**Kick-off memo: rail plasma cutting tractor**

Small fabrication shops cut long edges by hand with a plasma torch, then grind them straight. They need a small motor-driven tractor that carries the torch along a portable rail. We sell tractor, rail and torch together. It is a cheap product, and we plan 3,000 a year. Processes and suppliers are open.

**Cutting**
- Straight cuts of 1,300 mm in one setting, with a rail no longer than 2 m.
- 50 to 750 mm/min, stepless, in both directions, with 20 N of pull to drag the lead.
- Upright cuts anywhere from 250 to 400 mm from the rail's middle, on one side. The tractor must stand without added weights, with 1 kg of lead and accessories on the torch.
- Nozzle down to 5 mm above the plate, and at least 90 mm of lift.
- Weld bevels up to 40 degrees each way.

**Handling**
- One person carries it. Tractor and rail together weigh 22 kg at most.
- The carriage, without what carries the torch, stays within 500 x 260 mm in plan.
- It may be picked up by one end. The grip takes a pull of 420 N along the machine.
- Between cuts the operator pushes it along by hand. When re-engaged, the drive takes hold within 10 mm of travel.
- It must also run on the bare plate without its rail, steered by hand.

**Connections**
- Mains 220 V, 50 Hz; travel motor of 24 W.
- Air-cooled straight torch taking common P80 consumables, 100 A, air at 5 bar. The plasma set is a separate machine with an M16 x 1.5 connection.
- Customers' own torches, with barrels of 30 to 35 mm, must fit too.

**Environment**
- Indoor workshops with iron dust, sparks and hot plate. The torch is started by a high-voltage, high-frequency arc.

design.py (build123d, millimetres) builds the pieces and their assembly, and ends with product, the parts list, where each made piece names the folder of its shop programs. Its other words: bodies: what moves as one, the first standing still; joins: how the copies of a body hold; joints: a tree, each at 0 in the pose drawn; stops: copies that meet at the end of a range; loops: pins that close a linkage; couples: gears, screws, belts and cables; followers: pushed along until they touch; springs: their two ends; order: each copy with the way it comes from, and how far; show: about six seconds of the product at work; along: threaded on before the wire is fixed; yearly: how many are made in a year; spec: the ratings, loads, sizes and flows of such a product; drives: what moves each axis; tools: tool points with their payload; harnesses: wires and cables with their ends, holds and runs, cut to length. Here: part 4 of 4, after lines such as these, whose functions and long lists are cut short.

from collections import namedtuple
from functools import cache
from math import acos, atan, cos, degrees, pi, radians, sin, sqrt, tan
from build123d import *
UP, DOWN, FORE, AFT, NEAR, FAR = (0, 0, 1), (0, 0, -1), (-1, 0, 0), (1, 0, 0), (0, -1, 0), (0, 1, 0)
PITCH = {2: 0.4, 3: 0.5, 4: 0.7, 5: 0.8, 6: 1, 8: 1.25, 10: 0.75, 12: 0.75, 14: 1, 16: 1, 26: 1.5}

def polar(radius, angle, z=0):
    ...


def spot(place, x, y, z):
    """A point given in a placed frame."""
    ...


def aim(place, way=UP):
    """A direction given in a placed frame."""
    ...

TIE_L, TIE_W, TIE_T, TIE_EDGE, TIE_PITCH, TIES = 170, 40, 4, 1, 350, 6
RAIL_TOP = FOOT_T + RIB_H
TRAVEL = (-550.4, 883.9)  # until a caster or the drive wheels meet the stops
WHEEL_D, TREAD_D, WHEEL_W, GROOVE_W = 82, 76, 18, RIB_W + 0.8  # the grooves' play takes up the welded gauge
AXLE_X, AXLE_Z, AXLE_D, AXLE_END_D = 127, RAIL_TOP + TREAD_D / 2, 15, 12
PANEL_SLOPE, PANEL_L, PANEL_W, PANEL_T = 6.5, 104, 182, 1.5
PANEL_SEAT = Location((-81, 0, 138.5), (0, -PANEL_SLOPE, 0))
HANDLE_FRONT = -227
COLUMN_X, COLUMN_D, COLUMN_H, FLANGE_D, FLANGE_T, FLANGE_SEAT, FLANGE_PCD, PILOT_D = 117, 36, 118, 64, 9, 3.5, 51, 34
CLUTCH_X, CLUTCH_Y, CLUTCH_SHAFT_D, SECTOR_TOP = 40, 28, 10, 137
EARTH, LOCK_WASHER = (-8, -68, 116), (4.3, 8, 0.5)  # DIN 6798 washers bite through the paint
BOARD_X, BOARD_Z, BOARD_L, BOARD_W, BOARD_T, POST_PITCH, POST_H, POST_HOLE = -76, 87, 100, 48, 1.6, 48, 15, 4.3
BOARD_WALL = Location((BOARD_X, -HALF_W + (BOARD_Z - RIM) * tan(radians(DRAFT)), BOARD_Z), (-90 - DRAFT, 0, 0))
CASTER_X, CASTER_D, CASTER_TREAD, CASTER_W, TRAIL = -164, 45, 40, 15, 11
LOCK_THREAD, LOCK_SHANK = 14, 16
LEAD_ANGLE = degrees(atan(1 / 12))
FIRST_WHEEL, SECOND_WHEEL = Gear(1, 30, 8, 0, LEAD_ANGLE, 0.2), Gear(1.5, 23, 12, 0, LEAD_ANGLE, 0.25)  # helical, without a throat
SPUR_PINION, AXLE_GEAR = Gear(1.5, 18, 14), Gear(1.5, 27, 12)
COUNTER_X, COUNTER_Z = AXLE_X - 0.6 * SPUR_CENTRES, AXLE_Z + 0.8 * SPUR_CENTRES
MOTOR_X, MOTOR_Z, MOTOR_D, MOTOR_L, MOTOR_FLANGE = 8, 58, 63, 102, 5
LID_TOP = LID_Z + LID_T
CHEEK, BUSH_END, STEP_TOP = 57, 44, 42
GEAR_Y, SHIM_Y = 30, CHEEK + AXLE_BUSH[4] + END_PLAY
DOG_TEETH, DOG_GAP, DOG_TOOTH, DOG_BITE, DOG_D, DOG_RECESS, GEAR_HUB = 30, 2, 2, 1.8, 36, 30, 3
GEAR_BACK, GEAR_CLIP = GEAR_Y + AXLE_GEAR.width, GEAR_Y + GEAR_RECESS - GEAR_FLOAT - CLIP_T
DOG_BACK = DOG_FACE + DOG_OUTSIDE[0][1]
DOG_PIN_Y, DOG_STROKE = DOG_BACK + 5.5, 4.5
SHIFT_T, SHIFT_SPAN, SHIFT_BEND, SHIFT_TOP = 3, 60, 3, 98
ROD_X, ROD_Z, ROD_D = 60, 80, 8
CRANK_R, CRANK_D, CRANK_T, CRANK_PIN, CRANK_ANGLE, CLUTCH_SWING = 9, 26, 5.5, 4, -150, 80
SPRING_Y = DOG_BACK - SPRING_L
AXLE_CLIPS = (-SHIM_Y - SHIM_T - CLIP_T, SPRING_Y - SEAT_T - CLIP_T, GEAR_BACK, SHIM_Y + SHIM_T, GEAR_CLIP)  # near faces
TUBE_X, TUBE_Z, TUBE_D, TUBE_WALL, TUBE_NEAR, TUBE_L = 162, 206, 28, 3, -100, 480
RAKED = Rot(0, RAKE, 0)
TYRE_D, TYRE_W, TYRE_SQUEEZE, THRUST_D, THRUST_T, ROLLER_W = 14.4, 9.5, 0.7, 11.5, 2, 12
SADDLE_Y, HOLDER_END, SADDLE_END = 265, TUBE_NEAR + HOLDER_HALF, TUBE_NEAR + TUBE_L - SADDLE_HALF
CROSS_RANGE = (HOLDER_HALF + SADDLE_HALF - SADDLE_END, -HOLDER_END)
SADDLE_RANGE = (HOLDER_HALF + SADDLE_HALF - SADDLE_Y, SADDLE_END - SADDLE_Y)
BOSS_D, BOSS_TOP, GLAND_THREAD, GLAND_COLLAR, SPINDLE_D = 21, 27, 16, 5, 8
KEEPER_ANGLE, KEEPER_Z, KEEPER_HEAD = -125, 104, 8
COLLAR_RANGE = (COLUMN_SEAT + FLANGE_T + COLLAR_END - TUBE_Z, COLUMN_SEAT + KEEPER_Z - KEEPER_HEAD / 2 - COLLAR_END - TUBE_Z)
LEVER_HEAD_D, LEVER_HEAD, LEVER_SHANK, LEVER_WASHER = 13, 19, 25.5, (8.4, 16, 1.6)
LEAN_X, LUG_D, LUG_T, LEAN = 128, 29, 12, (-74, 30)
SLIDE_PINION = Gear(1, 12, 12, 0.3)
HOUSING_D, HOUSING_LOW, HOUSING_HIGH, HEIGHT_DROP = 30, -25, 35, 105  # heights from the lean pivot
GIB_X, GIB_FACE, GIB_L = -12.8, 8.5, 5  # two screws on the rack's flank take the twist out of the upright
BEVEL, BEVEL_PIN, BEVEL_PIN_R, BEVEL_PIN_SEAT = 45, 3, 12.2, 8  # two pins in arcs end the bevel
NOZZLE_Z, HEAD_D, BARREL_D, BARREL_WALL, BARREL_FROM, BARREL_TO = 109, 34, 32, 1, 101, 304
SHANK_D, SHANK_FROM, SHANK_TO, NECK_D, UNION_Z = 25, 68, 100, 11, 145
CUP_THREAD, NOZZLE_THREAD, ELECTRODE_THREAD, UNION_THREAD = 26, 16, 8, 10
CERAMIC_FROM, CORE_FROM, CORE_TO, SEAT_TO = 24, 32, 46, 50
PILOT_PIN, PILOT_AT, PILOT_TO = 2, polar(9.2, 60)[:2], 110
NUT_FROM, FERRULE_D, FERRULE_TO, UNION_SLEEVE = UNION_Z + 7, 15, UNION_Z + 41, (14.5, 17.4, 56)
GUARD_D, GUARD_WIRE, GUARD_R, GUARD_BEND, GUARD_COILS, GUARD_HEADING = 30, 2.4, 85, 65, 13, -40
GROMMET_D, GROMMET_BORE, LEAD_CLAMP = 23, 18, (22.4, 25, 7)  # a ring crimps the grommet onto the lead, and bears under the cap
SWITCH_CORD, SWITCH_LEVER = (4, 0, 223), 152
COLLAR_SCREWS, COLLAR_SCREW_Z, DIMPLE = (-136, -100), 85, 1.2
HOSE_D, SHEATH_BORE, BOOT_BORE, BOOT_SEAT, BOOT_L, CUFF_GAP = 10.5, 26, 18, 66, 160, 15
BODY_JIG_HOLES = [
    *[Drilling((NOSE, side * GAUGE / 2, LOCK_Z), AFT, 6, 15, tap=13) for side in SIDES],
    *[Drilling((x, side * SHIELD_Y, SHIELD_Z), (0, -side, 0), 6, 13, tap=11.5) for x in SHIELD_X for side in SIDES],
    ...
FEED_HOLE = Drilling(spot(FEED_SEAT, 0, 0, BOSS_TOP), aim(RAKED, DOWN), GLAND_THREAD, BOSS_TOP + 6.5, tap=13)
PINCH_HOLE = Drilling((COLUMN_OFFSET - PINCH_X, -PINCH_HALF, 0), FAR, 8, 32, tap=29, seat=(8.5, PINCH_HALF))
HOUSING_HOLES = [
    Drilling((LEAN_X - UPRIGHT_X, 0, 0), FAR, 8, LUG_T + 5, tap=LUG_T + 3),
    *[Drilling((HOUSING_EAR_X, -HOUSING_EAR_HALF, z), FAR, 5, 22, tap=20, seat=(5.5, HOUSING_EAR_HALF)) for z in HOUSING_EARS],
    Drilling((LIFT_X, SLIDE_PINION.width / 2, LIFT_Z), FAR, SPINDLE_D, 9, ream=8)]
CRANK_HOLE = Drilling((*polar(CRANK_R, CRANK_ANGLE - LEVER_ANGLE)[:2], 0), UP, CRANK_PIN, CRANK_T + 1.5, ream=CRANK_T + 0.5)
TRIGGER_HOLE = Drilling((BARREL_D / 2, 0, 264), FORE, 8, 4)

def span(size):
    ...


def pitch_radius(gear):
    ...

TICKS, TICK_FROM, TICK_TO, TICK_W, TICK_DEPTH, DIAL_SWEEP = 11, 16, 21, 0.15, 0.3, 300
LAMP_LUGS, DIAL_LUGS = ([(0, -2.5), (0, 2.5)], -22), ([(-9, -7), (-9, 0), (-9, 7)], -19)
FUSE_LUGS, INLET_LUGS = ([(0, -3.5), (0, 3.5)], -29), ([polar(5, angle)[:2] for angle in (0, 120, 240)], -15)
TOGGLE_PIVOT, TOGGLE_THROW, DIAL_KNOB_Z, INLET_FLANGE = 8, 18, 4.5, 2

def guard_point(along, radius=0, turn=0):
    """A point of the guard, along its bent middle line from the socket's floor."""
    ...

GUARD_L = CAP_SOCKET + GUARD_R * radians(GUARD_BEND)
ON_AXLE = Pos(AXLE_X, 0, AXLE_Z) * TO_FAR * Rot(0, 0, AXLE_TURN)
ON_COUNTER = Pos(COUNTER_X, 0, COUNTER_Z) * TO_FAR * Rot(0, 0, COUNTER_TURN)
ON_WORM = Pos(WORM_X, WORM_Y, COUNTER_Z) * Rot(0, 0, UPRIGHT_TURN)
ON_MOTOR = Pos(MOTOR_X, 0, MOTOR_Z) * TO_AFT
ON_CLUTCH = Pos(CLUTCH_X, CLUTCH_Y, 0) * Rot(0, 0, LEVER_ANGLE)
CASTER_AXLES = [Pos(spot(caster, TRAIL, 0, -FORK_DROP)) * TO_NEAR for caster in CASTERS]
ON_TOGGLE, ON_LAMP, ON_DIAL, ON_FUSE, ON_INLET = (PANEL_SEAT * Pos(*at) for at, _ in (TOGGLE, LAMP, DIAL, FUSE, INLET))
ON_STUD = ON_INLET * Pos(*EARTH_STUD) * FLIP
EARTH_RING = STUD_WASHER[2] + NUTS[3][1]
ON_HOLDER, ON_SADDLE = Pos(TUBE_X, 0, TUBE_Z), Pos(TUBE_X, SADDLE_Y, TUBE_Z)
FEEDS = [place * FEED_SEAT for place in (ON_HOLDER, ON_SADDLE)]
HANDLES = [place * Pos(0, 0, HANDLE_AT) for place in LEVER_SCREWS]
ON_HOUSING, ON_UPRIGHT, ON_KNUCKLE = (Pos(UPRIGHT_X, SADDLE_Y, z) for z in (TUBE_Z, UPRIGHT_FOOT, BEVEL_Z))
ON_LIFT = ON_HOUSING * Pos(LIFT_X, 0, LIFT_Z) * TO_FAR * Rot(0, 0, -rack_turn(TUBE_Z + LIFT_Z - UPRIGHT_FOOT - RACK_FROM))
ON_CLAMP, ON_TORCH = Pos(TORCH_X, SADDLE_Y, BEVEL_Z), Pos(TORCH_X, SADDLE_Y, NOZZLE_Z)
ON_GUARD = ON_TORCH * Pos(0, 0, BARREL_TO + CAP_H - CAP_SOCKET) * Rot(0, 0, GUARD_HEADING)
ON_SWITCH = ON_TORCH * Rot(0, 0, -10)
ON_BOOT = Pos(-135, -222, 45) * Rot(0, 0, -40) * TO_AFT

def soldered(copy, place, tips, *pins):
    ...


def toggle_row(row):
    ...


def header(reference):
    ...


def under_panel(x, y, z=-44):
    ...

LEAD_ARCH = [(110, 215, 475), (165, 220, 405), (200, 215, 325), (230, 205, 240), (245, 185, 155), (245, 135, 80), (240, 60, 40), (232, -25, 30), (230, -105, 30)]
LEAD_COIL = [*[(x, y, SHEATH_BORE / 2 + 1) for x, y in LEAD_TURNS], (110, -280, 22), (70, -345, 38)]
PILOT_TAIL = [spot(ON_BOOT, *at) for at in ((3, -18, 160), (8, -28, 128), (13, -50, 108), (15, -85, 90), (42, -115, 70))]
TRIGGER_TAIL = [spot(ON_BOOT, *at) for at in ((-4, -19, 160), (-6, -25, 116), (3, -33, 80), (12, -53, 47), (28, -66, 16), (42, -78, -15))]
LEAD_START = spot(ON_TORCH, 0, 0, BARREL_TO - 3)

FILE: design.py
HARNESSES = [
    {"name": "Panel", "after": "@panel",
     "ends": {"board": header("J1"), "inlet": soldered("Mains socket-1", ON_INLET, INLET_LUGS, "L", "N"), "fuse": soldered("Fuse holder-1", ON_FUSE, FUSE_LUGS, "1", "2"),
              "lamp": soldered("Lamp-1", ON_LAMP, LAMP_LUGS, "1", "2"), "ahead": toggle_row(0), "toggle": toggle_row(1), "back": toggle_row(2)},
     "holds": {"near": {"at": under_panel(-12, -28), "along": FAR}, "far": {"at": under_panel(-12, 22), "along": FAR}},
     "runs": [["board", 70, "near", 52, "far", 42, "toggle"], ["inlet", 44, "near"], ["fuse", 43, "near"], ["far", 46, "lamp"], ["far", 34, "ahead"], ["far", 56, "back"]],
     "wires": [["L", "inlet.L", "fuse.1", "0.5 mm2 brown", 0.35], ["L1", "fuse.2", "toggle.1", "0.5 mm2 brown", 0.35],
               ["L2", "ahead.1", "board.1", "0.5 mm2 brown", 0.35], ["N", "inlet.N", "board.2", "0.5 mm2 blue", 0.35],
               ["L2", "back.1", "lamp.1", "0.5 mm2 brown", 0.001], ["N", "inlet.N", "lamp.2", "0.5 mm2 blue", 0.001],
               ["DC+", "board.3", "toggle.2", "0.5 mm2 red", 0.35], ["ARM", "board.4", "toggle.3", "0.5 mm2 black", 0.35],
               ["M1", "ahead.2", "board.5", "0.5 mm2 white", 0.35], ["M2", "ahead.3", "board.6", "0.5 mm2 grey", 0.35],
               ["L2", "back.1", "ahead.1", "0.5 mm2 brown", 0.35], ["M1", "back.3", "ahead.2", "0.5 mm2 white", 0.35],
               ["M2", "back.2", "ahead.3", "0.5 mm2 grey", 0.35]]},

    {"name": "Speed", "after": "@panel",
     "ends": {"board": header("J3"), "dial": soldered("Potentiometer-1", ON_DIAL, DIAL_LUGS, *"123")},
     "runs": [{"via": ["board", 115, "dial"], "cover": "twisted"}],
     "wires": [[net, f"board.{pin}", f"dial.{pin}", f"0.5 mm2 {colour}", 0.002] for pin, (net, colour) in enumerate((("CHARGE", "grey"), ("RAMP", "violet"), ("DUMP", "orange")), 1)]},
    {"name": "Earth", "after": "Earth screw-1",
     "ends": {"inlet": soldered("Mains socket-1", ON_INLET, INLET_LUGS, None, None, "E"),
              "panel": {"on": "Earth stud-1", "by": "ring M3", "at": spot(ON_STUD, 0, 0, EARTH_RING), "out": aim(PANEL_SEAT, FAR), "row": aim(PANEL_SEAT, DOWN)},
              "body": {"on": "Earth screw-1", "by": "ring M4", "at": EARTH, "out": FORE, "row": DOWN}},
     "runs": [["inlet", 105, "body"], ["inlet", 70, "panel"]],
     "wires": [["PE", "inlet.E", f"{end}.1", "0.75 mm2 green-yellow"] for end in ("body", "panel")]},
    {"name": "Motor leads", "after": "@gearbox",
     "ends": {"board": header("J2"), "motor": {"on": "Motor-1", "by": "lead", "at": (MOTOR_X - MOTOR_L + 14, -MOTOR_D / 2, MOTOR_Z), "out": NEAR, "row": AFT, "pitch": 3}},
     "runs": [["motor", 55, "board"]],
     "wires": [["M2", "motor.1", "board.1", "0.5 mm2 black", 0.35], ["M1", "motor.2", "board.2", "0.5 mm2 red", 0.35]]},
    {"name": "Torch lead", "after": "Lead nut-1",
     "ends": {"nut": {"on": "Lead nut-1", "by": "fitting", "at": spot(ON_TORCH, 0, 0, FERRULE_TO), "out": UP},
              "pin": {"on": "Nozzle seat-1", "by": "solder", "at": spot(ON_TORCH, *PILOT_AT, PILOT_TO), "out": UP},
              "switch": {"on": "Arc switch-1", "by": "lead", "at": spot(ON_SWITCH * Pos(BARREL_D / 2, 0, 0), *SWITCH_CORD), "out": UP, "row": FAR, "pitch": 1.8,
                         "after": "Cable tie-2"},
              "boot": {"on": "Lead union-1", "by": "fitting", "at": spot(ON_BOOT, 0, 0, BOOT_SEAT), "out": aim(ON_BOOT)},
              "pilot": {"by": "open", "at": PILOT_TAIL[-1], "out": (2, 1, 1)}, "trigger": {"by": "open", "at": TRIGGER_TAIL[-1], "out": (3, -1, 1)}},
     "holds": {"cap": {"by": "Lead grommet-1", "at": LEAD_START, "along": UP},
               "guard": {"by": "Spring guard-1", "at": spot(ON_GUARD, *guard_point(GUARD_L - 3)), "along": aim(ON_GUARD * Rot(0, GUARD_BEND, 0))},  # only guides the lead
               "cuff": {"at": spot(ON_BOOT, 0, 0, BOOT_L + CUFF_GAP), "along": aim(ON_BOOT)}},
     "runs": [["nut", 115, "cap"], ["pin", 193, spot(ON_TORCH, *polar(11, 60, UNION_Z)), spot(ON_TORCH, *polar(11, 60, FERRULE_TO)), "cap"],
              {"via": ["switch", 83, *[spot(ON_TORCH, x, 0, TRIGGER_HOLE.at[2] + z) for x, z in ((21, -9), (15, 0), (10.8, 8))], "cap"], "cover": "shrink"},
              {"via": ["cap", 115, *[spot(ON_GUARD, *guard_point(along)) for along in (35, 70)], "guard"], "cover": f"sleeve {GROMMET_BORE - 1}"},
              {"via": ["guard", 3550, *LEAD_ARCH, *LEAD_COIL, "cuff"], "cover": f"sleeve {SHEATH_BORE}"},
              ["cuff", BOOT_L + CUFF_GAP - BOOT_SEAT, "boot"], {"via": ["cuff", 172, *PILOT_TAIL[:-1], "pilot"], "dressed": True},
              {"via": ["cuff", 219, *TRIGGER_TAIL[:-1], "trigger"], "cover": "shrink", "dressed": True}],
     "wires": [["PILOT", "pin.1", "pilot.1", "1.5 mm2 red silicone"], *[[f"ARC{pin}", f"switch.{pin}", f"trigger.{pin}", "0.5 mm2 black", 0.1] for pin in (1, 2)]],
     "cables": [{"kind": "black P80 air-and-current cable, 25 mm2 silicone, its copper in the air stream", "d": HOSE_D, "from": "nut", "to": "boot", "amps": 100}]},
]

# Product
def copies(name, count):
    return [f"{name}-{number}" for number in range(1, count + 1)]


def ones(*names):
    return [f"{name}-1" for name in names]


def made(material, finish, *names):
    return {name: {"folder": name.lower().replace(" ", "_"), "material": material, "finish": finish} for name in names}


def thread(d, z0, z1, male=True, pitch=None):
    return {"male": male, "d": d, "pitch": pitch or PITCH[d], "from": [0, 0, z0], "to": [0, 0, z1]}


def tapped(*holes):
    return [{"male": False, "d": hole.d, "pitch": PITCH[hole.d], "from": Vector(hole.at) + Vector(hole.along) * (hole.seat[1] if hole.seat else 0),
             "to": Vector(hole.at) + Vector(hole.along) * hole.tap} for hole in holes]


def unit(name, material, finish, grams, *threads):
    return {"bought": name, "material": material, "finish": finish, "grams": grams, **({"threads": list(threads)} if threads else {})}


def put(names, way=None, travel=40, **more):
    return {"put": [names] if isinstance(names, str) else names, **({"from": way, "travel": travel} if way else {}), **more}


def group(name, *steps):
    return {"group": name, "steps": list(steps)}


def joint(name, kind, on, moves, at, axis, limits=None, **more):
    return {"name": name, "type": kind, "on": on, "moves": moves, "at": at, "axis": axis, **({"range": limits} if limits else {}), **more}


CREAM, SILVER, DIE_CAST, FREE_STEEL = "#e4dfd3 paint", "#a9a9a9 paint", "aluminium A380", "free-cutting steel 11SMnPb30"
MOTOR = "63ZYT permanent-magnet DC motor 110 V 24 W 3600 rpm, flanged, tang shaft"
SWITCH = "toggle switch 3PDT ON-OFF-ON 250 V 6 A, nine lugs"
P80_HEAD = "P80 straight plasma torch head 100 A, insert-moulded, with pilot pin and M10x1 union"
P80_UNION = "air and current union M16x1.5 with ribbed boot, crimped on a P80 lead"
POT = "potentiometer WTH118 100k 2 W"
SEALED_BEARING = "sealed ball bearing 6000-2RS C3 10x26x8"  # its lips keep the gear grease out of the motor
PIECES = {
    **made("steel DC01", "black paint", "Rail runner"),
    **made("mild steel S235", "black paint", "Rail tie", "Rail stop"),
    **made("mild steel S235", "blackened steel", "Clutch fork"),
    **made(DIE_CAST, CREAM, "Body", "Clutch lever"),
    **made("cast iron", CREAM, "Base"),
    **made(DIE_CAST, "aluminium", "Gear case", "Gear lid", "Column"),
    **made(DIE_CAST, SILVER, "Knob", "Small knob"),
    **made("aluminium A356", SILVER, "Cross holder", "Saddle", "Height housing", "Knuckle", "Clamp arm", "Clamp jaw"),
    **made("aluminium 5052-H32", "aluminium", "Panel", "Data plate"),
    **made("card", "card", "Gasket"),
    **made("FR4", "green plastic", "Speed board"),
    **made("steel C45", "steel", "Input worm", "Upright worm", "Countershaft", "Spur pinion", "Axle gear", "Clutch dog"),
    **made("steel C45", "blackened steel", "Axle", "Feed spindle", "Lift pinion"),
    **made("rubber NBR", "black rubber", "Feed tyre"),
    **made("phosphor bronze", "bronze", "First worm wheel", "Second worm wheel"),
    **made("spring steel", "steel", "Clutch spring"),
    **made(FREE_STEEL, "zinc steel", "Drive wheel", "Caster wheel", "Clutch shaft"),
    **made(FREE_STEEL, "chrome", "Lever screw", "Lever handle"),
    **made("mild steel S235", "zinc steel", "Caster fork", "Caster stem", "Clamp link"),
    **made("mild steel S235", "chrome", "Cross tube", "Upright"),
    **made("brass C360", "brass", "Caster sleeve", "Caster lock screw", "Gland", "Lift bush", "Rack"),
    **made("phenolic laminate", "black plastic", "Torch collar", "Barrel liner"),
    **made("stainless steel 304", "chrome", "Torch barrel"),
    **made("aluminium 6061-T6", "aluminium", "Tail cap"),
    **made("steel C45", "steel", "Guide key"),
    **{name: {"bought": size} for name, size in {
        "Base screw": "ISO7045 M4x12", "Plate rivet": "RIVET 2x4", "Lid dowel": "ISO2338 4x10", "Lid screw": "ISO7045 M4x12",
        "Mount screw": "ISO4762 M5x30", "Motor screw": "ISO4762 M5x14", "Axle clip": "DIN6799 12", "Fork rod": "ISO2338 8x100",
        "Crank pin": "ISO2338 4x14", "Dog pin": "ISO2338 5x24",
        "Caster nut": "ISO7040 M6", "Panel screw": "ISO7045 M3x8", "Socket screw": "ISO7045 M3x8",
        "Socket nut": "ISO4032 M3", "Earth screw": "ISO7045 M4x8", "Post screw": "ISO7045 M4x8", "Board screw": "ISO7045 M4x6",
        "Column screw": "ISO4762 M5x16", "Keeper screw": "ISO7045 M4x5", "Wave washer": "DIN137 M8",
        "Rack screw": "ISO4762 M3x6", "Stop screw": "ISO7045 M3x5", "Wing nut": "DIN315 M6",
        "Lever washer": "ISO7089 M8", "Earth stud": "STUD M3x12", "Stud nut": "ISO4032 M3", "Earth nut": "ISO10511 M3"}.items()},
    **{name: {"bought": size, "finish": "zinc steel"} for name, size in (
        ("Wheel screw", "ISO7380 M5x12"), ("Caster bolt", "ISO7380 M6x30"), ("Collar screw", "ISO4026 M3x6"))},
    **{name: unit(f"spring pin ISO 8752 {size}", "spring steel", "blackened steel", grams) for name, size, grams in (
        ("Handle pin", "3x12", 0.4), ("Lever pin", "3x14", 0.5), ("Knob pin", "3x14", 0.5), ("Knuckle pin", "3x20", 0.7), ("Clamp pin", "5x26", 2.6))},
    **{f"Front bearing {ring} ring": unit(SEALED_BEARING, "bearing steel 100Cr6", "steel", grams) for ring, grams in (("inner", 5), ("outer", 14))},
    **{f"Rear bearing {ring} ring": unit("ball bearing 626 C3 6x19x6", "bearing steel 100Cr6", "steel", grams) for ring, grams in (("inner", 2), ("outer", 6))},
    "Bevel pin": unit("hardened dowel pin ISO 8734 3x12", "bearing steel 100Cr6", "steel", 0.7),
    **{name: unit(f"flanged sintered bronze bush ISO 2795 {size}", "sintered bronze", "bronze", grams) for name, size, grams in (
        ("Worm bush", "8x12x8", 5), ("Countershaft bush", "10x16x16", 17), ("Axle bush", "15x21x16", 23))},
    "Worm key": unit("parallel key DIN 6885 A 3x3x12", "steel C45", "steel", 0.8),
    "Wheel key": unit("parallel key DIN 6885 A 4x4x10", "steel C45", "steel", 1.1),
    "Spring seat": unit("shim washer DIN 988 15x21x1", "steel", "steel", 1.3),
    "Axle shim": unit("shim washer DIN 988 15x21x0.5, chosen from 0.2 to 1", "steel", "steel", 0.7),
    "Grease nipple": unit("grease nipple DIN 71412 A M6, for NLGI 0 worm-gear grease", "steel", "zinc steel", 3, thread(6, 0, -5)),
    "Hub screw": unit("cup-point set screw ISO 4029 M6x8, with locking patch", "steel", "blackened steel", 1.2, thread(6, 0, -8)),
    "Spigot screw": unit("set screw ISO 4026 M5x8, with locking patch", "steel", "zinc steel", 0.8, thread(5, 0, -8)),
    "Gib screw": unit("nylon-tipped set screw M4x5, with locking patch", "steel", "zinc steel", 0.3, thread(4, 0, -GIB_L)),
    "Friction disc": unit("friction washer 8.4x28x1, of resin-bonded brake lining", "phenolic laminate", "#55504a plastic", 1),
    "Stud washer": unit("serrated lock washer DIN 6798 A3.2", "spring steel", "zinc steel", 0.06),
    "Earth lock washer": unit("serrated lock washer DIN 6798 A4.3", "spring steel", "zinc steel", 0.1),
    "Wheel washer": unit("wide washer 5.3x20x2", "steel", "zinc steel", 4.6),
    "Dust ring": unit("self-adhesive sponge-rubber ring 15x36x5", "rubber CR", "black rubber", 1),
    "Guide screw": unit("dog-point set screw ISO 4028 M6x10, with locking patch", "steel", "zinc steel", 1.6, thread(6, 0, -7)),
    **{name: unit("pan head screw ISO 7045 M5x16, with locking patch", "steel", "zinc steel", 4.2, thread(5, 0, -16)) for name in ("Holder screw", "Saddle screw", "Housing screw")},
    "Wing screw": unit("wing screw M5x16 with long shoulder", "steel", "zinc steel", 14, thread(5, 0, -16)),
    "Swing bolt": unit("eye bolt M6x55", "steel", "zinc steel", 15, {"male": True, "d": 6, "pitch": 1, "from": [-18, 0, 0], "to": [-55, 0, 0]}),
    "Motor": unit(MOTOR, "steel", "black paint", 1360),
    "Motor shaft": unit(MOTOR, "steel", "steel", 40),
    "Toggle switch": unit(SWITCH, "bakelite", "chrome", 35, thread(12, 0, 10)),
    "Toggle lever": unit(SWITCH, "brass", "chrome", 3),
    "Potentiometer": unit(POT, "steel", "zinc steel", 25, thread(10, 0, 8)),
    "Potentiometer shaft": unit(POT, "steel", "steel", 6),
    "Speed knob": unit("push-on knob 27 mm for a 6 mm flatted shaft", "ABS", "black plastic", 9),
    "Lamp": unit("neon indicator lamp 220 V 0.2 W, red, 10 mm", "PC", "#d01818 plastic", 5, thread(10, -10, PANEL_T)),
    "Fuse holder": unit("panel fuse holder 250 V with 5x20 fuse T1A", "bakelite", "black plastic", 9, thread(12, -10, PANEL_T)),
    **{name: unit("panel nut M12x0.75", "brass", "chrome", 1.7, thread(12, 0, 2.5, False)) for name in ("Toggle nut", "Fuse nut")},
    **{name: unit("panel nut M10x0.75", "brass", "chrome", 1.1, thread(10, 0, 2, False)) for name in ("Lamp nut", "Potentiometer nut")},
    "Mains socket": unit("flanged mains inlet GX20, 3 pins, 250 V 10 A", "zinc", "chrome", 28),
    "Socket cap": unit("dust cap for GX20", "rubber", "black rubber", 4),
    "Board post": unit("insulating hexagon spacer M4x15, polyamide with two brass inserts", "PA6", "white plastic", 2, thread(4, 0, 5.8, False), thread(4, POST_H - 5.8, POST_H, False)),
    "Torch head": unit(P80_HEAD, "bakelite", "black plastic", 58, thread(CUP_THREAD, 30, 37)),
    "Torch core": unit(P80_HEAD, "brass", "brass", 42, thread(ELECTRODE_THREAD, CORE_FROM, CORE_FROM + 7, False, 1), thread(UNION_THREAD, UNION_Z + 5, NUT_FROM + 9, pitch=1)),
    "Nozzle seat": unit(P80_HEAD, "brass", "brass", 31, thread(NOZZLE_THREAD, 15, 22)),
    "Ceramic liner": unit(P80_HEAD, "ceramic", "white plastic", 6),
    "Lead nut": unit("swivel union nut M10x1 with ferrule, crimped on a P80 lead", "brass", "brass", 30, thread(UNION_THREAD, NUT_FROM, NUT_FROM + 9, False, 1)),
    "Electrode": unit("P80 plasma electrode with hafnium insert", "copper", "copper", 11, thread(ELECTRODE_THREAD, CORE_FROM, CORE_FROM + 6, pitch=1)),
    "Nozzle": unit("P80 plasma nozzle 1.5 mm", "copper", "chrome", 14, thread(NOZZLE_THREAD, 14.5, 22, False)),
    "Shield cup": unit("P80 ceramic shield cup", "ceramic", "#e6dcdc plastic", 30, thread(CUP_THREAD, 29, 40, False)),
    "Spring guard": unit("coiled kink guard 30 mm for a torch lead", "spring steel", "chrome", 40),
    "Lead grommet": unit("rubber cable bush 18x23x24", "rubber CR", "black rubber", 4),
    "Lead clamp": unit("crimp ring 25x7", "aluminium", "aluminium", 2),
    "Union sleeve": unit("silicone insulating sleeve 14.5x1.4, 20 kV", "silicone", "white plastic", 4),
    "Arc switch": unit("torch trigger switch 250 V 3 A, latching", "ABS", "black plastic", 10),
    "Lead boot": unit(P80_UNION, "PVC", "#1470e0 plastic", 45),
    "Lead union": unit(P80_UNION, "brass", "chrome", 45),
    "Cable tie": {**unit("cable tie 4.8x200", "PA6", "white plastic", 1), "flexible": True},
}
for name, threads in {
        "Body": tapped(*BODY_JIG_HOLES[:2]), "Caster lock screw": [thread(6, 0, LOCK_THREAD)],
        "Cross holder": tapped(FEED_HOLE, PINCH_HOLE), "Saddle": tapped(FEED_HOLE), "Height housing": tapped(HOUSING_HOLES[0]),
        "Gland": [thread(GLAND_THREAD, BOSS_TOP - 11, BOSS_TOP - 2)], "Lever screw": [thread(8, -LEVER_SHANK, 15 - LEVER_SHANK)]}.items():
    PIECES[name]["threads"] = threads
PIECES["Caster stem"]["set"] = True

BODIES = {
    "rail": [*copies("Rail runner", 2), *copies("Rail tie", TIES), *copies("Rail stop", 4)],
    "carriage": [
        *ones("Body", "Base", "Data plate", "Gear case", "Grease nipple", "Gasket", "Gear lid", "Motor", "Front bearing outer ring", "Rear bearing outer ring", "Fork rod",
              "Panel", "Toggle switch", "Toggle nut", "Lamp", "Lamp nut", "Potentiometer", "Potentiometer nut", "Fuse holder", "Fuse nut",
              "Mains socket", "Socket cap", "Earth screw", "Earth stud", "Stud washer", "Stud nut", "Earth nut", "Speed board", "Column", "Keeper screw"),
        *[copy for name in ("Lid dowel", "Worm bush", "Countershaft bush", "Axle bush", "Caster fork", "Caster stem", "Caster sleeve", "Caster bolt",
                            "Caster nut", "Caster lock screw", "Board post", "Post screw", "Board screw") for copy in copies(name, 2)],
        *copies("Socket screw", 3), *copies("Socket nut", 3), *copies("Earth lock washer", 5),
        *[copy for name in ("Base screw", "Plate rivet", "Lid screw", "Mount screw", "Motor screw", "Panel screw", "Column screw") for copy in copies(name, 4)]],
    "axle": [*ones("Axle", "Dog pin", "Spring seat", "Clutch spring"), *copies("Axle clip", len(AXLE_CLIPS)),
             *[copy for name in ("Axle shim", "Dust ring", "Drive wheel", "Wheel key", "Wheel washer", "Wheel screw") for copy in copies(name, 2)]],
    "countershaft": [*ones("Countershaft", "Second worm wheel", "Spur pinion"), *copies("Hub screw", 2)],
    "upright worm": ones("Upright worm", "Worm key", "First worm wheel"),
    "rotor": ones("Motor shaft", "Input worm", "Front bearing inner ring", "Rear bearing inner ring"),
    "axle gear": ones("Axle gear"), "dog": ones("Clutch dog"), "fork": ones("Clutch fork"), "clutch lever": ones("Clutch shaft", "Crank pin", "Clutch lever", "Lever pin"),
    "near caster": ["Caster wheel-1"], "far caster": ["Caster wheel-2"],
    "toggle": ones("Toggle lever"), "speed knob": ones("Potentiometer shaft", "Speed knob"),
    "holder": [*ones("Cross holder", "Guide key", "Guide screw", "Gland", "Lever screw", "Lever washer", "Handle pin"), *copies("Wing screw", 2), *copies("Holder screw", 2), "Guide screw-3"],
    "collar handle": ["Lever handle-1"], "lean handle": ["Lever handle-2"],
    "cross knob": ones("Feed spindle", "Feed tyre", "Knob", "Knob pin", "Wave washer"),
    "cross tube": ones("Cross tube"),
    "saddle": ["Saddle-1", "Guide key-2", "Guide screw-2", "Gland-2", "Wing screw-3", "Friction disc-1", *copies("Saddle screw", 2)],
    "saddle knob": ["Feed spindle-2", "Feed tyre-2", "Knob-2", "Knob pin-2", "Wave washer-2"],
    "housing": ["Height housing-1", "Lift bush-1", "Lever screw-2", "Lever washer-2", "Handle pin-2", *copies("Housing screw", 2), *copies("Gib screw", 2)],
    "height knob": ["Lift pinion-1", "Small knob-1", "Knob pin-3", "Wave washer-3"],
    "upright": [*ones("Upright", "Rack", "Stop screw", "Knuckle", "Knuckle pin", "Spigot screw"), *copies("Rack screw", 2), "Wing screw-4"],
    "torch": [*ones("Clamp arm", "Clamp jaw", "Clamp link", "Swing bolt", "Wing nut", "Torch head", "Nozzle seat", "Torch core", "Ceramic liner",
                    "Lead nut", "Union sleeve", "Electrode", "Nozzle", "Shield cup", "Torch collar", "Barrel liner", "Torch barrel", "Tail cap", "Lead grommet",
                    "Lead clamp", "Spring guard", "Arc switch"),
              *copies("Bevel pin", 2), *copies("Clamp pin", 3), *copies("Collar screw", 2), *copies("Cable tie", 2)],
}

# The solid dowels (lid, crank, fork rod, dog, bevel) are m6 in H7: pushed in with retaining compound rather than pressed
JOINS = [
    *[[tie, runner, "weld"] for tie in copies("Rail tie", TIES) for runner in copies("Rail runner", 2)],  # MIG
    *[[*pair, "weld"] for pair in zip(copies("Rail stop", 4), 2 * copies("Rail runner", 2))],
    *[[copy, "Gear case-1", "press"] for copy in (*copies("Lid dowel", 2), *copies("Countershaft bush", 2), *copies("Axle bush", 2), *ones("Worm bush", "Fork rod"))],
    *[[*ones(a, b), "press"] for a, b in (
        ("Front bearing inner ring", "Input worm"), ("Rear bearing inner ring", "Input worm"), ("Dog pin", "Axle"), ("Crank pin", "Clutch shaft"),
        ("Lever pin", "Clutch shaft"), ("Speed knob", "Potentiometer shaft"), ("Socket cap", "Mains socket"), ("Lift bush", "Height housing"),
        ("Knuckle", "Upright"), ("Knuckle pin", "Knuckle"), ("Earth stud", "Panel"),
        ("Lead grommet", "Tail cap"), ("Union sleeve", "Lead nut"))],
    ["Worm bush-2", "Gear lid-1", "press"], ["Knob pin-3", "Lift pinion-1", "press"], ["Clamp pin-3", "Clamp jaw-1", "press"],
    *[join for n in (1, 2) for join in (
        [f"Knob pin-{n}", f"Feed spindle-{n}", "press"], [f"Feed tyre-{n}", f"Feed spindle-{n}", "overmould"], [f"Clamp pin-{n}", "Clamp arm-1", "press"],
        [f"Bevel pin-{n}", "Clamp arm-1", "press"], [f"Handle pin-{n}", f"Lever screw-{n}", "press"], [f"Caster stem-{n}", f"Caster fork-{n}", "stake"],
        [f"Dust ring-{n}", f"Drive wheel-{n}", "glue"],
        [f"Cable tie-{n}", "Torch barrel-1", "tie"], [f"Cable tie-{n}", "Arc switch-1", "tie"])],
    ["Lead clamp-1", "Lead grommet-1", "crimp"],
    *[[*ones(a, b), "glue"] for a, b in (  # epoxy; the sleeve comes off the head in one piece
        ("Torch barrel", "Torch collar"), ("Barrel liner", "Torch barrel"), ("Tail cap", "Torch barrel"), ("Spring guard", "Tail cap"))],
    *[[copy, f"{seat}-1", "glue"] for name, count, seat in (  # removable thread locker
        ("Wheel screw", 2, "Axle"), ("Motor screw", 4, "Gear case"), ("Rack screw", 2, "Upright"), ("Stop screw", 1, "Upright")) for copy in copies(name, count)],
]

KNOB_RATIO, FEED_RATIO = degrees(1 / pitch_radius(SLIDE_PINION)), degrees(1 / (TYRE_D / 2 - TYRE_SQUEEZE))
RAISED = {"lean": LEAN[1]}  # the torch is tilted up to pass over the carriage
CRANK_AT = spot(ON_CLUTCH, *CRANK_HOLE.at[:2], SHIFT_TOP - SHIFT_T / 2)
JOINTS = [
    joint("travel", "slide", "rail", "carriage", (AXLE_X, 0, RAIL_TOP), AFT, TRAVEL, lifts_off=True),  # straight up, between the stops
    joint("axle", "hinge", "carriage", "axle", ON_AXLE.position, FAR),
    joint("dog play", "hinge", "axle", "axle gear", (AXLE_X, GEAR_Y, AXLE_Z), FAR, (-0.3, 0.3)),  # with the clutch open the gear turns all round
    joint("countershaft", "hinge", "carriage", "countershaft", ON_COUNTER.position, FAR),
    joint("upright worm", "hinge", "carriage", "upright worm", ON_WORM.position, UP),
    joint("rotor", "hinge", "carriage", "rotor", ON_MOTOR.position, AFT),
    joint("clutch", "hinge", "carriage", "clutch lever", (CLUTCH_X, CLUTCH_Y, LID_TOP), UP, (0, CLUTCH_SWING)),
    joint("fork", "slide", "carriage", "fork", (ROD_X, 0, ROD_Z), NEAR),
    joint("dog", "slide", "axle", "dog", (AXLE_X, DOG_PIN_Y, AXLE_Z), NEAR, (0, DOG_STROKE)),
    joint("near caster", "hinge", "carriage", "near caster", CASTER_AXLES[0].position, FAR),
    joint("far caster", "hinge", "carriage", "far caster", CASTER_AXLES[1].position, FAR),
    joint("direction", "hinge", "carriage", "toggle", spot(ON_TOGGLE, 0, 0, TOGGLE_PIVOT), aim(PANEL_SEAT, AFT), (0, 2 * TOGGLE_THROW), holds_by=ones("Toggle switch", "Toggle lever")),
    joint("speed", "hinge", "carriage", "speed knob", ON_DIAL.position, aim(PANEL_SEAT), span(DIAL_SWEEP), holds_by=ones("Potentiometer", "Potentiometer shaft")),
    joint("collar", "slide", "carriage", "holder", (COLUMN_X, 0, TUBE_Z), UP, COLLAR_RANGE,
          after={**RAISED, "collar handle": 180}, holds_by=ones("Cross holder", "Column")),
    joint("collar handle", "hinge", "holder", "collar handle", HANDLES[0].position, aim(HANDLES[0], NEAR), (0, 180), holds_by="hand"),
    joint("cross", "slide", "holder", "cross tube", ON_HOLDER.position, FAR, CROSS_RANGE, after={**RAISED, "saddle": SADDLE_RANGE[1]}, holds_by=ones("Cross holder", "Cross tube")),
    joint("cross knob", "hinge", "holder", "cross knob", FEEDS[0].position, aim(RAKED), [FEED_RATIO * end for end in CROSS_RANGE]),
    joint("saddle", "slide", "cross tube", "saddle", ON_SADDLE.position, FAR, SADDLE_RANGE, after=RAISED, holds_by=ones("Saddle", "Cross tube")),
    joint("saddle knob", "hinge", "saddle", "saddle knob", FEEDS[1].position, aim(RAKED), sorted(-FEED_RATIO * end for end in SADDLE_RANGE)),
    joint("lean", "hinge", "saddle", "housing", (LEAN_X, SADDLE_Y, TUBE_Z), FAR, LEAN, holds_by=ones("Saddle", "Height housing")),
    joint("lean handle", "hinge", "housing", "lean handle", HANDLES[1].position, aim(HANDLES[1], NEAR), (0, 104), holds_by="hand"),
    joint("height", "slide", "housing", "upright", ON_HOUSING.position, UP, (-HEIGHT_DROP, 1), holds_by=ones("Height housing", "Upright")),
    joint("height knob", "hinge", "housing", "height knob", ON_LIFT.position, FAR, (-KNOB_RATIO, KNOB_RATIO * HEIGHT_DROP)),
    joint("bevel", "hinge", "upright", "torch", ON_KNUCKLE.position, AFT, span(2 * BEVEL), holds_by=ones("Knuckle", "Clamp arm")),
]

RAKE_UP, PANEL_UP, PANEL_DOWN = aim(RAKED), aim(PANEL_SEAT), aim(PANEL_SEAT, DOWN)
OVER_TOGGLE = [Vector(PANEL_UP) * 10.5, Vector(aim(PANEL_SEAT * Rot(-TOGGLE_THROW, 0, 0))) * 30]
# All bushes go in first, and guide their shafts. One hand feeds a shaft in by steps, while the other offers it one part at a time. The spring goes on
# at its free length, and is squeezed only when the axle lies in both bushes. The case is packed with grease before the gasket goes on.
GEARBOX = group(
    "gearbox", put("Gear case-1"), put(copies("Lid dowel", 2), UP), put("Worm bush-1", UP, 90), put("Grease nipple-1", NEAR),
    *[put([f"Axle bush-{n}", f"Countershaft bush-{n}"], way) for n, way in ((1, NEAR), (2, FAR))],
    group("input shaft", put("Input worm-1"), put(ones("Front bearing inner ring", "Front bearing outer ring"), FORE),
          put(ones("Rear bearing inner ring", "Rear bearing outer ring"), AFT)), put("@input shaft", FORE, 110),
    group("worm shaft", put("Upright worm-1"), put("Worm key-1", aim(ON_WORM, AFT), 15), put("First worm wheel-1", DOWN)),
    put("@worm shaft", UP, 90, lead=2 * pi * pitch_radius(FIRST_WHEEL) / tan(radians(LEAD_ANGLE)), at=ON_WORM.position),
    group("shifter", put("Clutch fork-1"), put("Clutch dog-1", AFT)), put("@shifter", UP, 90), put("Fork rod-1", NEAR, 120),
    put("Axle gear-1", path=[(0, DOG_BITE + 0.1, 0), (0, 0, 90)]), put("Clutch spring-1", UP, 90), put("Spring seat-1", UP, 90), put("Axle-1", FAR, 180),
    put("Axle clip-5", UP, 80, aside={"Axle gear-1": (0, BUSH_END - GEAR_BACK, 0), **{copy: (0, -DOG_BITE, 0) for copy in ones("Clutch dog", "Clutch spring", "Spring seat")}}),
    put("Dog pin-1", UP, 80), put(["Axle clip-2", "Axle clip-3"], UP, 80),
    put("Axle shim-1", NEAR, 50), put("Axle shim-2", FAR, 50), put(["Axle clip-1", "Axle clip-4"], UP, 60),
    put("Second worm wheel-1", path=[(5, 0, 0), (0, 0, 60)]), put("Spur pinion-1", (COUNTER_X - AXLE_X, 0, COUNTER_Z - AXLE_Z), 70),
    put("Countershaft-1", NEAR, 140), put(copies("Hub screw", 2), aim(ON_COUNTER, AFT), 60),
    put("Gasket-1", UP),
    group("lid", put("Clutch shaft-1"), put("Crank pin-1", DOWN), put("Gear lid-1", UP, 70), put("Worm bush-2", DOWN)), put("@lid", UP),
    put(copies("Lid screw", 4), UP), put(ones("Motor", "Motor shaft"), FORE), put(copies("Motor screw", 4), FORE, 120),
    put("Dust ring-1", NEAR, 50), put("Dust ring-2", FAR, 50), put(copies("Wheel key", 2), UP), *[put(f"{name}-{n}", way) for n, way in ((1, NEAR), (2, FAR)) for name in ("Drive wheel", "Wheel washer", "Wheel screw")])
PANEL = group(
    "panel", put("Panel-1"), put("Earth stud-1", PANEL_UP), *[put(f"{name}-1", PANEL_DOWN) for name in ("Stud washer", "Stud nut", "Earth nut")],
    put(ones("Toggle switch", "Toggle lever"), path=[-move for move in OVER_TOGGLE]), put("Toggle nut-1", path=OVER_TOGGLE),
    put(ones("Potentiometer", "Potentiometer shaft"), PANEL_DOWN), put("Potentiometer nut-1", PANEL_UP), put("Speed knob-1", PANEL_UP),
    put(ones("Lamp", "Fuse holder", "Mains socket"), PANEL_UP), put(ones("Lamp nut", "Fuse nut"), PANEL_DOWN),
    put(copies("Socket screw", 3), PANEL_UP), put(copies("Socket nut", 3), PANEL_DOWN), put("Socket cap-1", PANEL_UP))
# The lead's torch end is passed through sleeve and grommet, and coupled to the head; then the sleeve slides down over it.
TORCH = group(
    "torch", put(ones("Torch head", "Torch core", "Nozzle seat", "Ceramic liner")), put("Electrode-1", DOWN), put("Nozzle-1", DOWN), put("Shield cup-1", DOWN, 50),
    put("Lead nut-1", UP), put("Union sleeve-1", UP, 70),
    group("sleeve", put("Torch collar-1"), put("Torch barrel-1", UP), put("Barrel liner-1", UP, 200),
          group("cap", put("Lead grommet-1"), put("Lead clamp-1", DOWN), put("Tail cap-1", UP)), put("@cap", UP), put("Spring guard-1", UP)),
    put("@sleeve", UP, 130), *[put(f"Collar screw-{n}", polar(1, angle), 15) for n, angle in enumerate(COLLAR_SCREWS, 1)],
    put("Arc switch-1", aim(ON_SWITCH, AFT)), put(copies("Cable tie", 2), in_place="tied"))
LEVERS = [[group(f"lever {n}", put(f"Lever screw-{n}"), put(f"Lever handle-{n}", NEAR), put(f"Handle pin-{n}", aim(place, FAR), 20), put(f"Lever washer-{n}", FAR)),
           put(f"@lever {n}", NEAR)] for n, place in enumerate(HANDLES, 1)]
CARRIAGE = group(
    "tractor", put("Body-1"), put("Data plate-1", UP), put(copies("Plate rivet", 4), UP),
    group("board", put("Speed board-1"), put(copies("Board post", 2), aim(BOARD_WALL, DOWN)), put(copies("Board screw", 2), aim(BOARD_WALL))),
    put("@board", path=[(0, 8, 0), (0, 0, -70)]), put(copies("Post screw", 2), aim(BOARD_WALL, DOWN)),
    PANEL, put("@panel", PANEL_UP, 50), put(copies("Panel screw", 4), PANEL_UP), put("Earth lock washer-1", DOWN, 70), put("Earth screw-1", DOWN, 70),
    put("Column-1", UP), put(copies("Column screw", 4), UP, 140),
    GEARBOX, put("@gearbox", DOWN, 120), put(copies("Mount screw", 4), UP, 60), put("Clutch lever-1", UP), put("Lever pin-1", aim(ON_CLUTCH, FAR), 20),
    put("Base-1", DOWN, 60), put(copies("Earth lock washer", 5)[1:], DOWN, 60), put(copies("Base screw", 4), DOWN, 60),
    *[step for n in (1, 2) for step in (
        group(f"caster {n}", put(f"Caster fork-{n}"), put(f"Caster stem-{n}", UP),
              group(f"caster wheel {n}", put(f"Caster wheel-{n}"), put(f"Caster sleeve-{n}", NEAR)), put(f"@caster wheel {n}", DOWN),
              put(f"Caster bolt-{n}", NEAR), put(f"Caster nut-{n}", FAR)),
        put(f"@caster {n}", DOWN), put(f"Caster lock screw-{n}", FORE))],
    group("collar", put("Cross holder-1"), *LEVERS[0]), put("@collar", UP, 90), put("Keeper screw-1", polar(1, KEEPER_ANGLE), 20), put("Guide screw-3", FAR, 20),
    group("keyed tube", put("Cross tube-1"), put(copies("Guide key", 2), DOWN, 15)),  # a finger keeps each key in until its sleeve takes it
    put("@keyed tube", FAR, 270), put("Saddle-1", FAR, 160), put(copies("Guide screw", 2), DOWN, 20),
    put([*copies("Holder screw", 2), *copies("Saddle screw", 2)], RAKE_UP, 20), put(copies("Wing screw", 3), RAKE_UP, 20),
    *[step for n in (1, 2) for step in (
        group(f"roller {n}", put(f"Feed spindle-{n}"), put(f"Feed tyre-{n}", aim(RAKED, DOWN), 20)), put(f"@roller {n}", RAKE_UP, 60))],
    *[put(copies(name, 2), RAKE_UP, 60) for name in ("Gland", "Wave washer", "Knob")],
    *[put(f"Knob pin-{n}", aim(place, FORE), 20) for n, place in enumerate(FEEDS, 1)],
    group("height slide",
          group("upright", put("Upright-1"), put("Knuckle-1", DOWN), put("Knuckle pin-1", NEAR), put("Rack-1", FORE), put(copies("Rack screw", 2), FORE)),
          put("Height housing-1"), put("@upright", DOWN, 200), put("Stop screw-1", AFT), put("Lift pinion-1", NEAR, 60), put("Lift bush-1", NEAR),
          put("Wave washer-3", FAR), put("Small knob-1", FAR), put("Knob pin-3", aim(ON_LIFT, FORE)), put(copies("Housing screw", 2), NEAR),
          put(copies("Gib screw", 2), FAR, 15)),
    put("Friction disc-1", FORE), put("@height slide", FORE, 60), *LEVERS[1],
    group("clamp", put("Clamp arm-1"), put(copies("Bevel pin", 2), AFT), put("Swing bolt-1", NEAR), put("Clamp link-1", FAR), put(copies("Clamp pin", 2), UP),
          put("Clamp jaw-1", FORE), put("Clamp pin-3", UP)),
    put("@clamp", FORE), put("Spigot screw-1", DOWN), put("Wing screw-4", UP, 20), TORCH, put("@torch", UP, 90), put("Wing nut-1", FORE))

product = {
    "name": "Rail plasma cutting tractor",
    "yearly": 3000,
    "pieces": PIECES,
    "bodies": BODIES,
    "joins": JOINS,
    "joints": JOINTS,
    "stops": [
        {"joint": "travel", "at": TRAVEL[0], "between": ones("Caster wheel", "Rail stop")},
        {"joint": "travel", "at": TRAVEL[1], "between": ["Drive wheel-1", "Rail stop-3"]},
        *[stop for n, (name, (inner, outer)) in enumerate((("cross", CROSS_RANGE), ("saddle", SADDLE_RANGE)), 1) for stop in (
            {"joint": name, "at": inner, "between": ones("Saddle", "Cross holder")}, {"joint": name, "at": outer, "between": [f"Guide key-{n}", "Cross tube-1"]})],
        *[{"joint": "collar", "at": end, "between": ones("Cross holder", stop)} for end, stop in zip(COLLAR_RANGE, ("Column", "Keeper screw"))],
        *[{"joint": "clutch", "at": end, "between": ones("Crank pin", "Gear lid")} for end in (0, CLUTCH_SWING)],
        {"joint": "height", "at": -HEIGHT_DROP, "between": ones("Stop screw", "Height housing")},
        {"joint": "height", "at": 1, "between": ones("Knuckle", "Height housing")}],
    "loops": [{"between": ["fork", "clutch lever"], "type": "slot", "at": CRANK_AT, "axis": UP, "along": AFT}],
    "couples": [
        {"follows": "axle", "drive": "travel", "friction": True, "ratio": degrees(2 / TREAD_D), "between": ones("Drive wheel", "Rail runner")},
        {"follows": "near caster", "drive": "travel", "friction": True, "ratio": degrees(2 / CASTER_TREAD), "between": ones("Caster wheel", "Rail runner")},
        {"follows": "far caster", "drive": "travel", "friction": True, "ratio": degrees(2 / CASTER_TREAD), "between": ["Caster wheel-2", "Rail runner-2"]},
        {"follows": "countershaft", "drive": "axle", "ratio": -AXLE_GEAR.teeth / SPUR_PINION.teeth, "between": ones("Spur pinion", "Axle gear")},  # only with the clutch closed
        {"follows": "upright worm", "drive": "countershaft", "ratio": -SECOND_WHEEL.teeth, "between": ones("Upright worm", "Second worm wheel")},
        {"follows": "rotor", "drive": "upright worm", "ratio": FIRST_WHEEL.teeth, "between": ones("Input worm", "First worm wheel")},
        {"follows": "cross knob", "drive": "cross", "friction": True, "ratio": FEED_RATIO, "between": ones("Feed tyre", "Cross tube")},
        {"follows": "saddle knob", "drive": "saddle", "friction": True, "ratio": -FEED_RATIO, "between": ["Feed tyre-2", "Cross tube-1"]},
        {"follows": "height knob", "drive": "height", "ratio": -KNOB_RATIO, "between": ones("Lift pinion", "Rack")}],
    "followers": [{"joint": "dog", "between": ones("Clutch dog", "Clutch fork"), "toward": -1}],
    "springs": [{"copy": "Clutch spring-1", "from": ["axle", (AXLE_X, SPRING_Y, AXLE_Z)], "to": ["dog", (AXLE_X, DOG_BACK, AXLE_Z)]}],
    # The gearing could give some 400 N; the wheels slip first.
    "drives": [{"joint": "travel", "by": ones("Motor", "Motor shaft"), "rated": 26, "peak": 26, "speed": 12.5}],
    "tools": [{"on": "Nozzle-1", "at": ON_TORCH.position, "payload_kg": 1}],
    "order": [put(copies("Rail runner", 2)), put(copies("Rail tie", TIES), UP), put(copies("Rail stop", 4), UP), CARRIAGE, put("@tractor", UP), put(ones("Lead boot", "Lead union"), UP)],
    "harnesses": HARNESSES,
    "show": [
        {"move": {"direction": TOGGLE_THROW, "cross": -40, "saddle": 60}, "seconds": 1},
        {"move": {"height": -HEIGHT_DROP, "bevel": 20, "speed": -90}, "seconds": 1},
        {"move": {"direction": 2 * TOGGLE_THROW}, "seconds": 0.3},
        {"move": {"travel": 750}, "seconds": 3.5, "steady": True},
        {"move": {"direction": TOGGLE_THROW, "height": 0, "bevel": 0, "clutch": CLUTCH_SWING, "collar handle": 180}, "seconds": 0.8},
        {"move": {"collar": -20, "lean": 15}, "seconds": 0.6}],
    "spec": {"grams": 21200, "volts": 220, "watts": 24,
             "loads": [{"on": "Body-1", "newtons": 420, "way": FORE, "at": (HANDLE_FRONT + 22, 0, 122)}],
             "flows": [{"of": "air", "bar": 5, "in": spot(ON_TORCH, 0, 0, FERRULE_TO - 2), "out": spot(ON_TORCH, 0, 0, 1)}]},
}
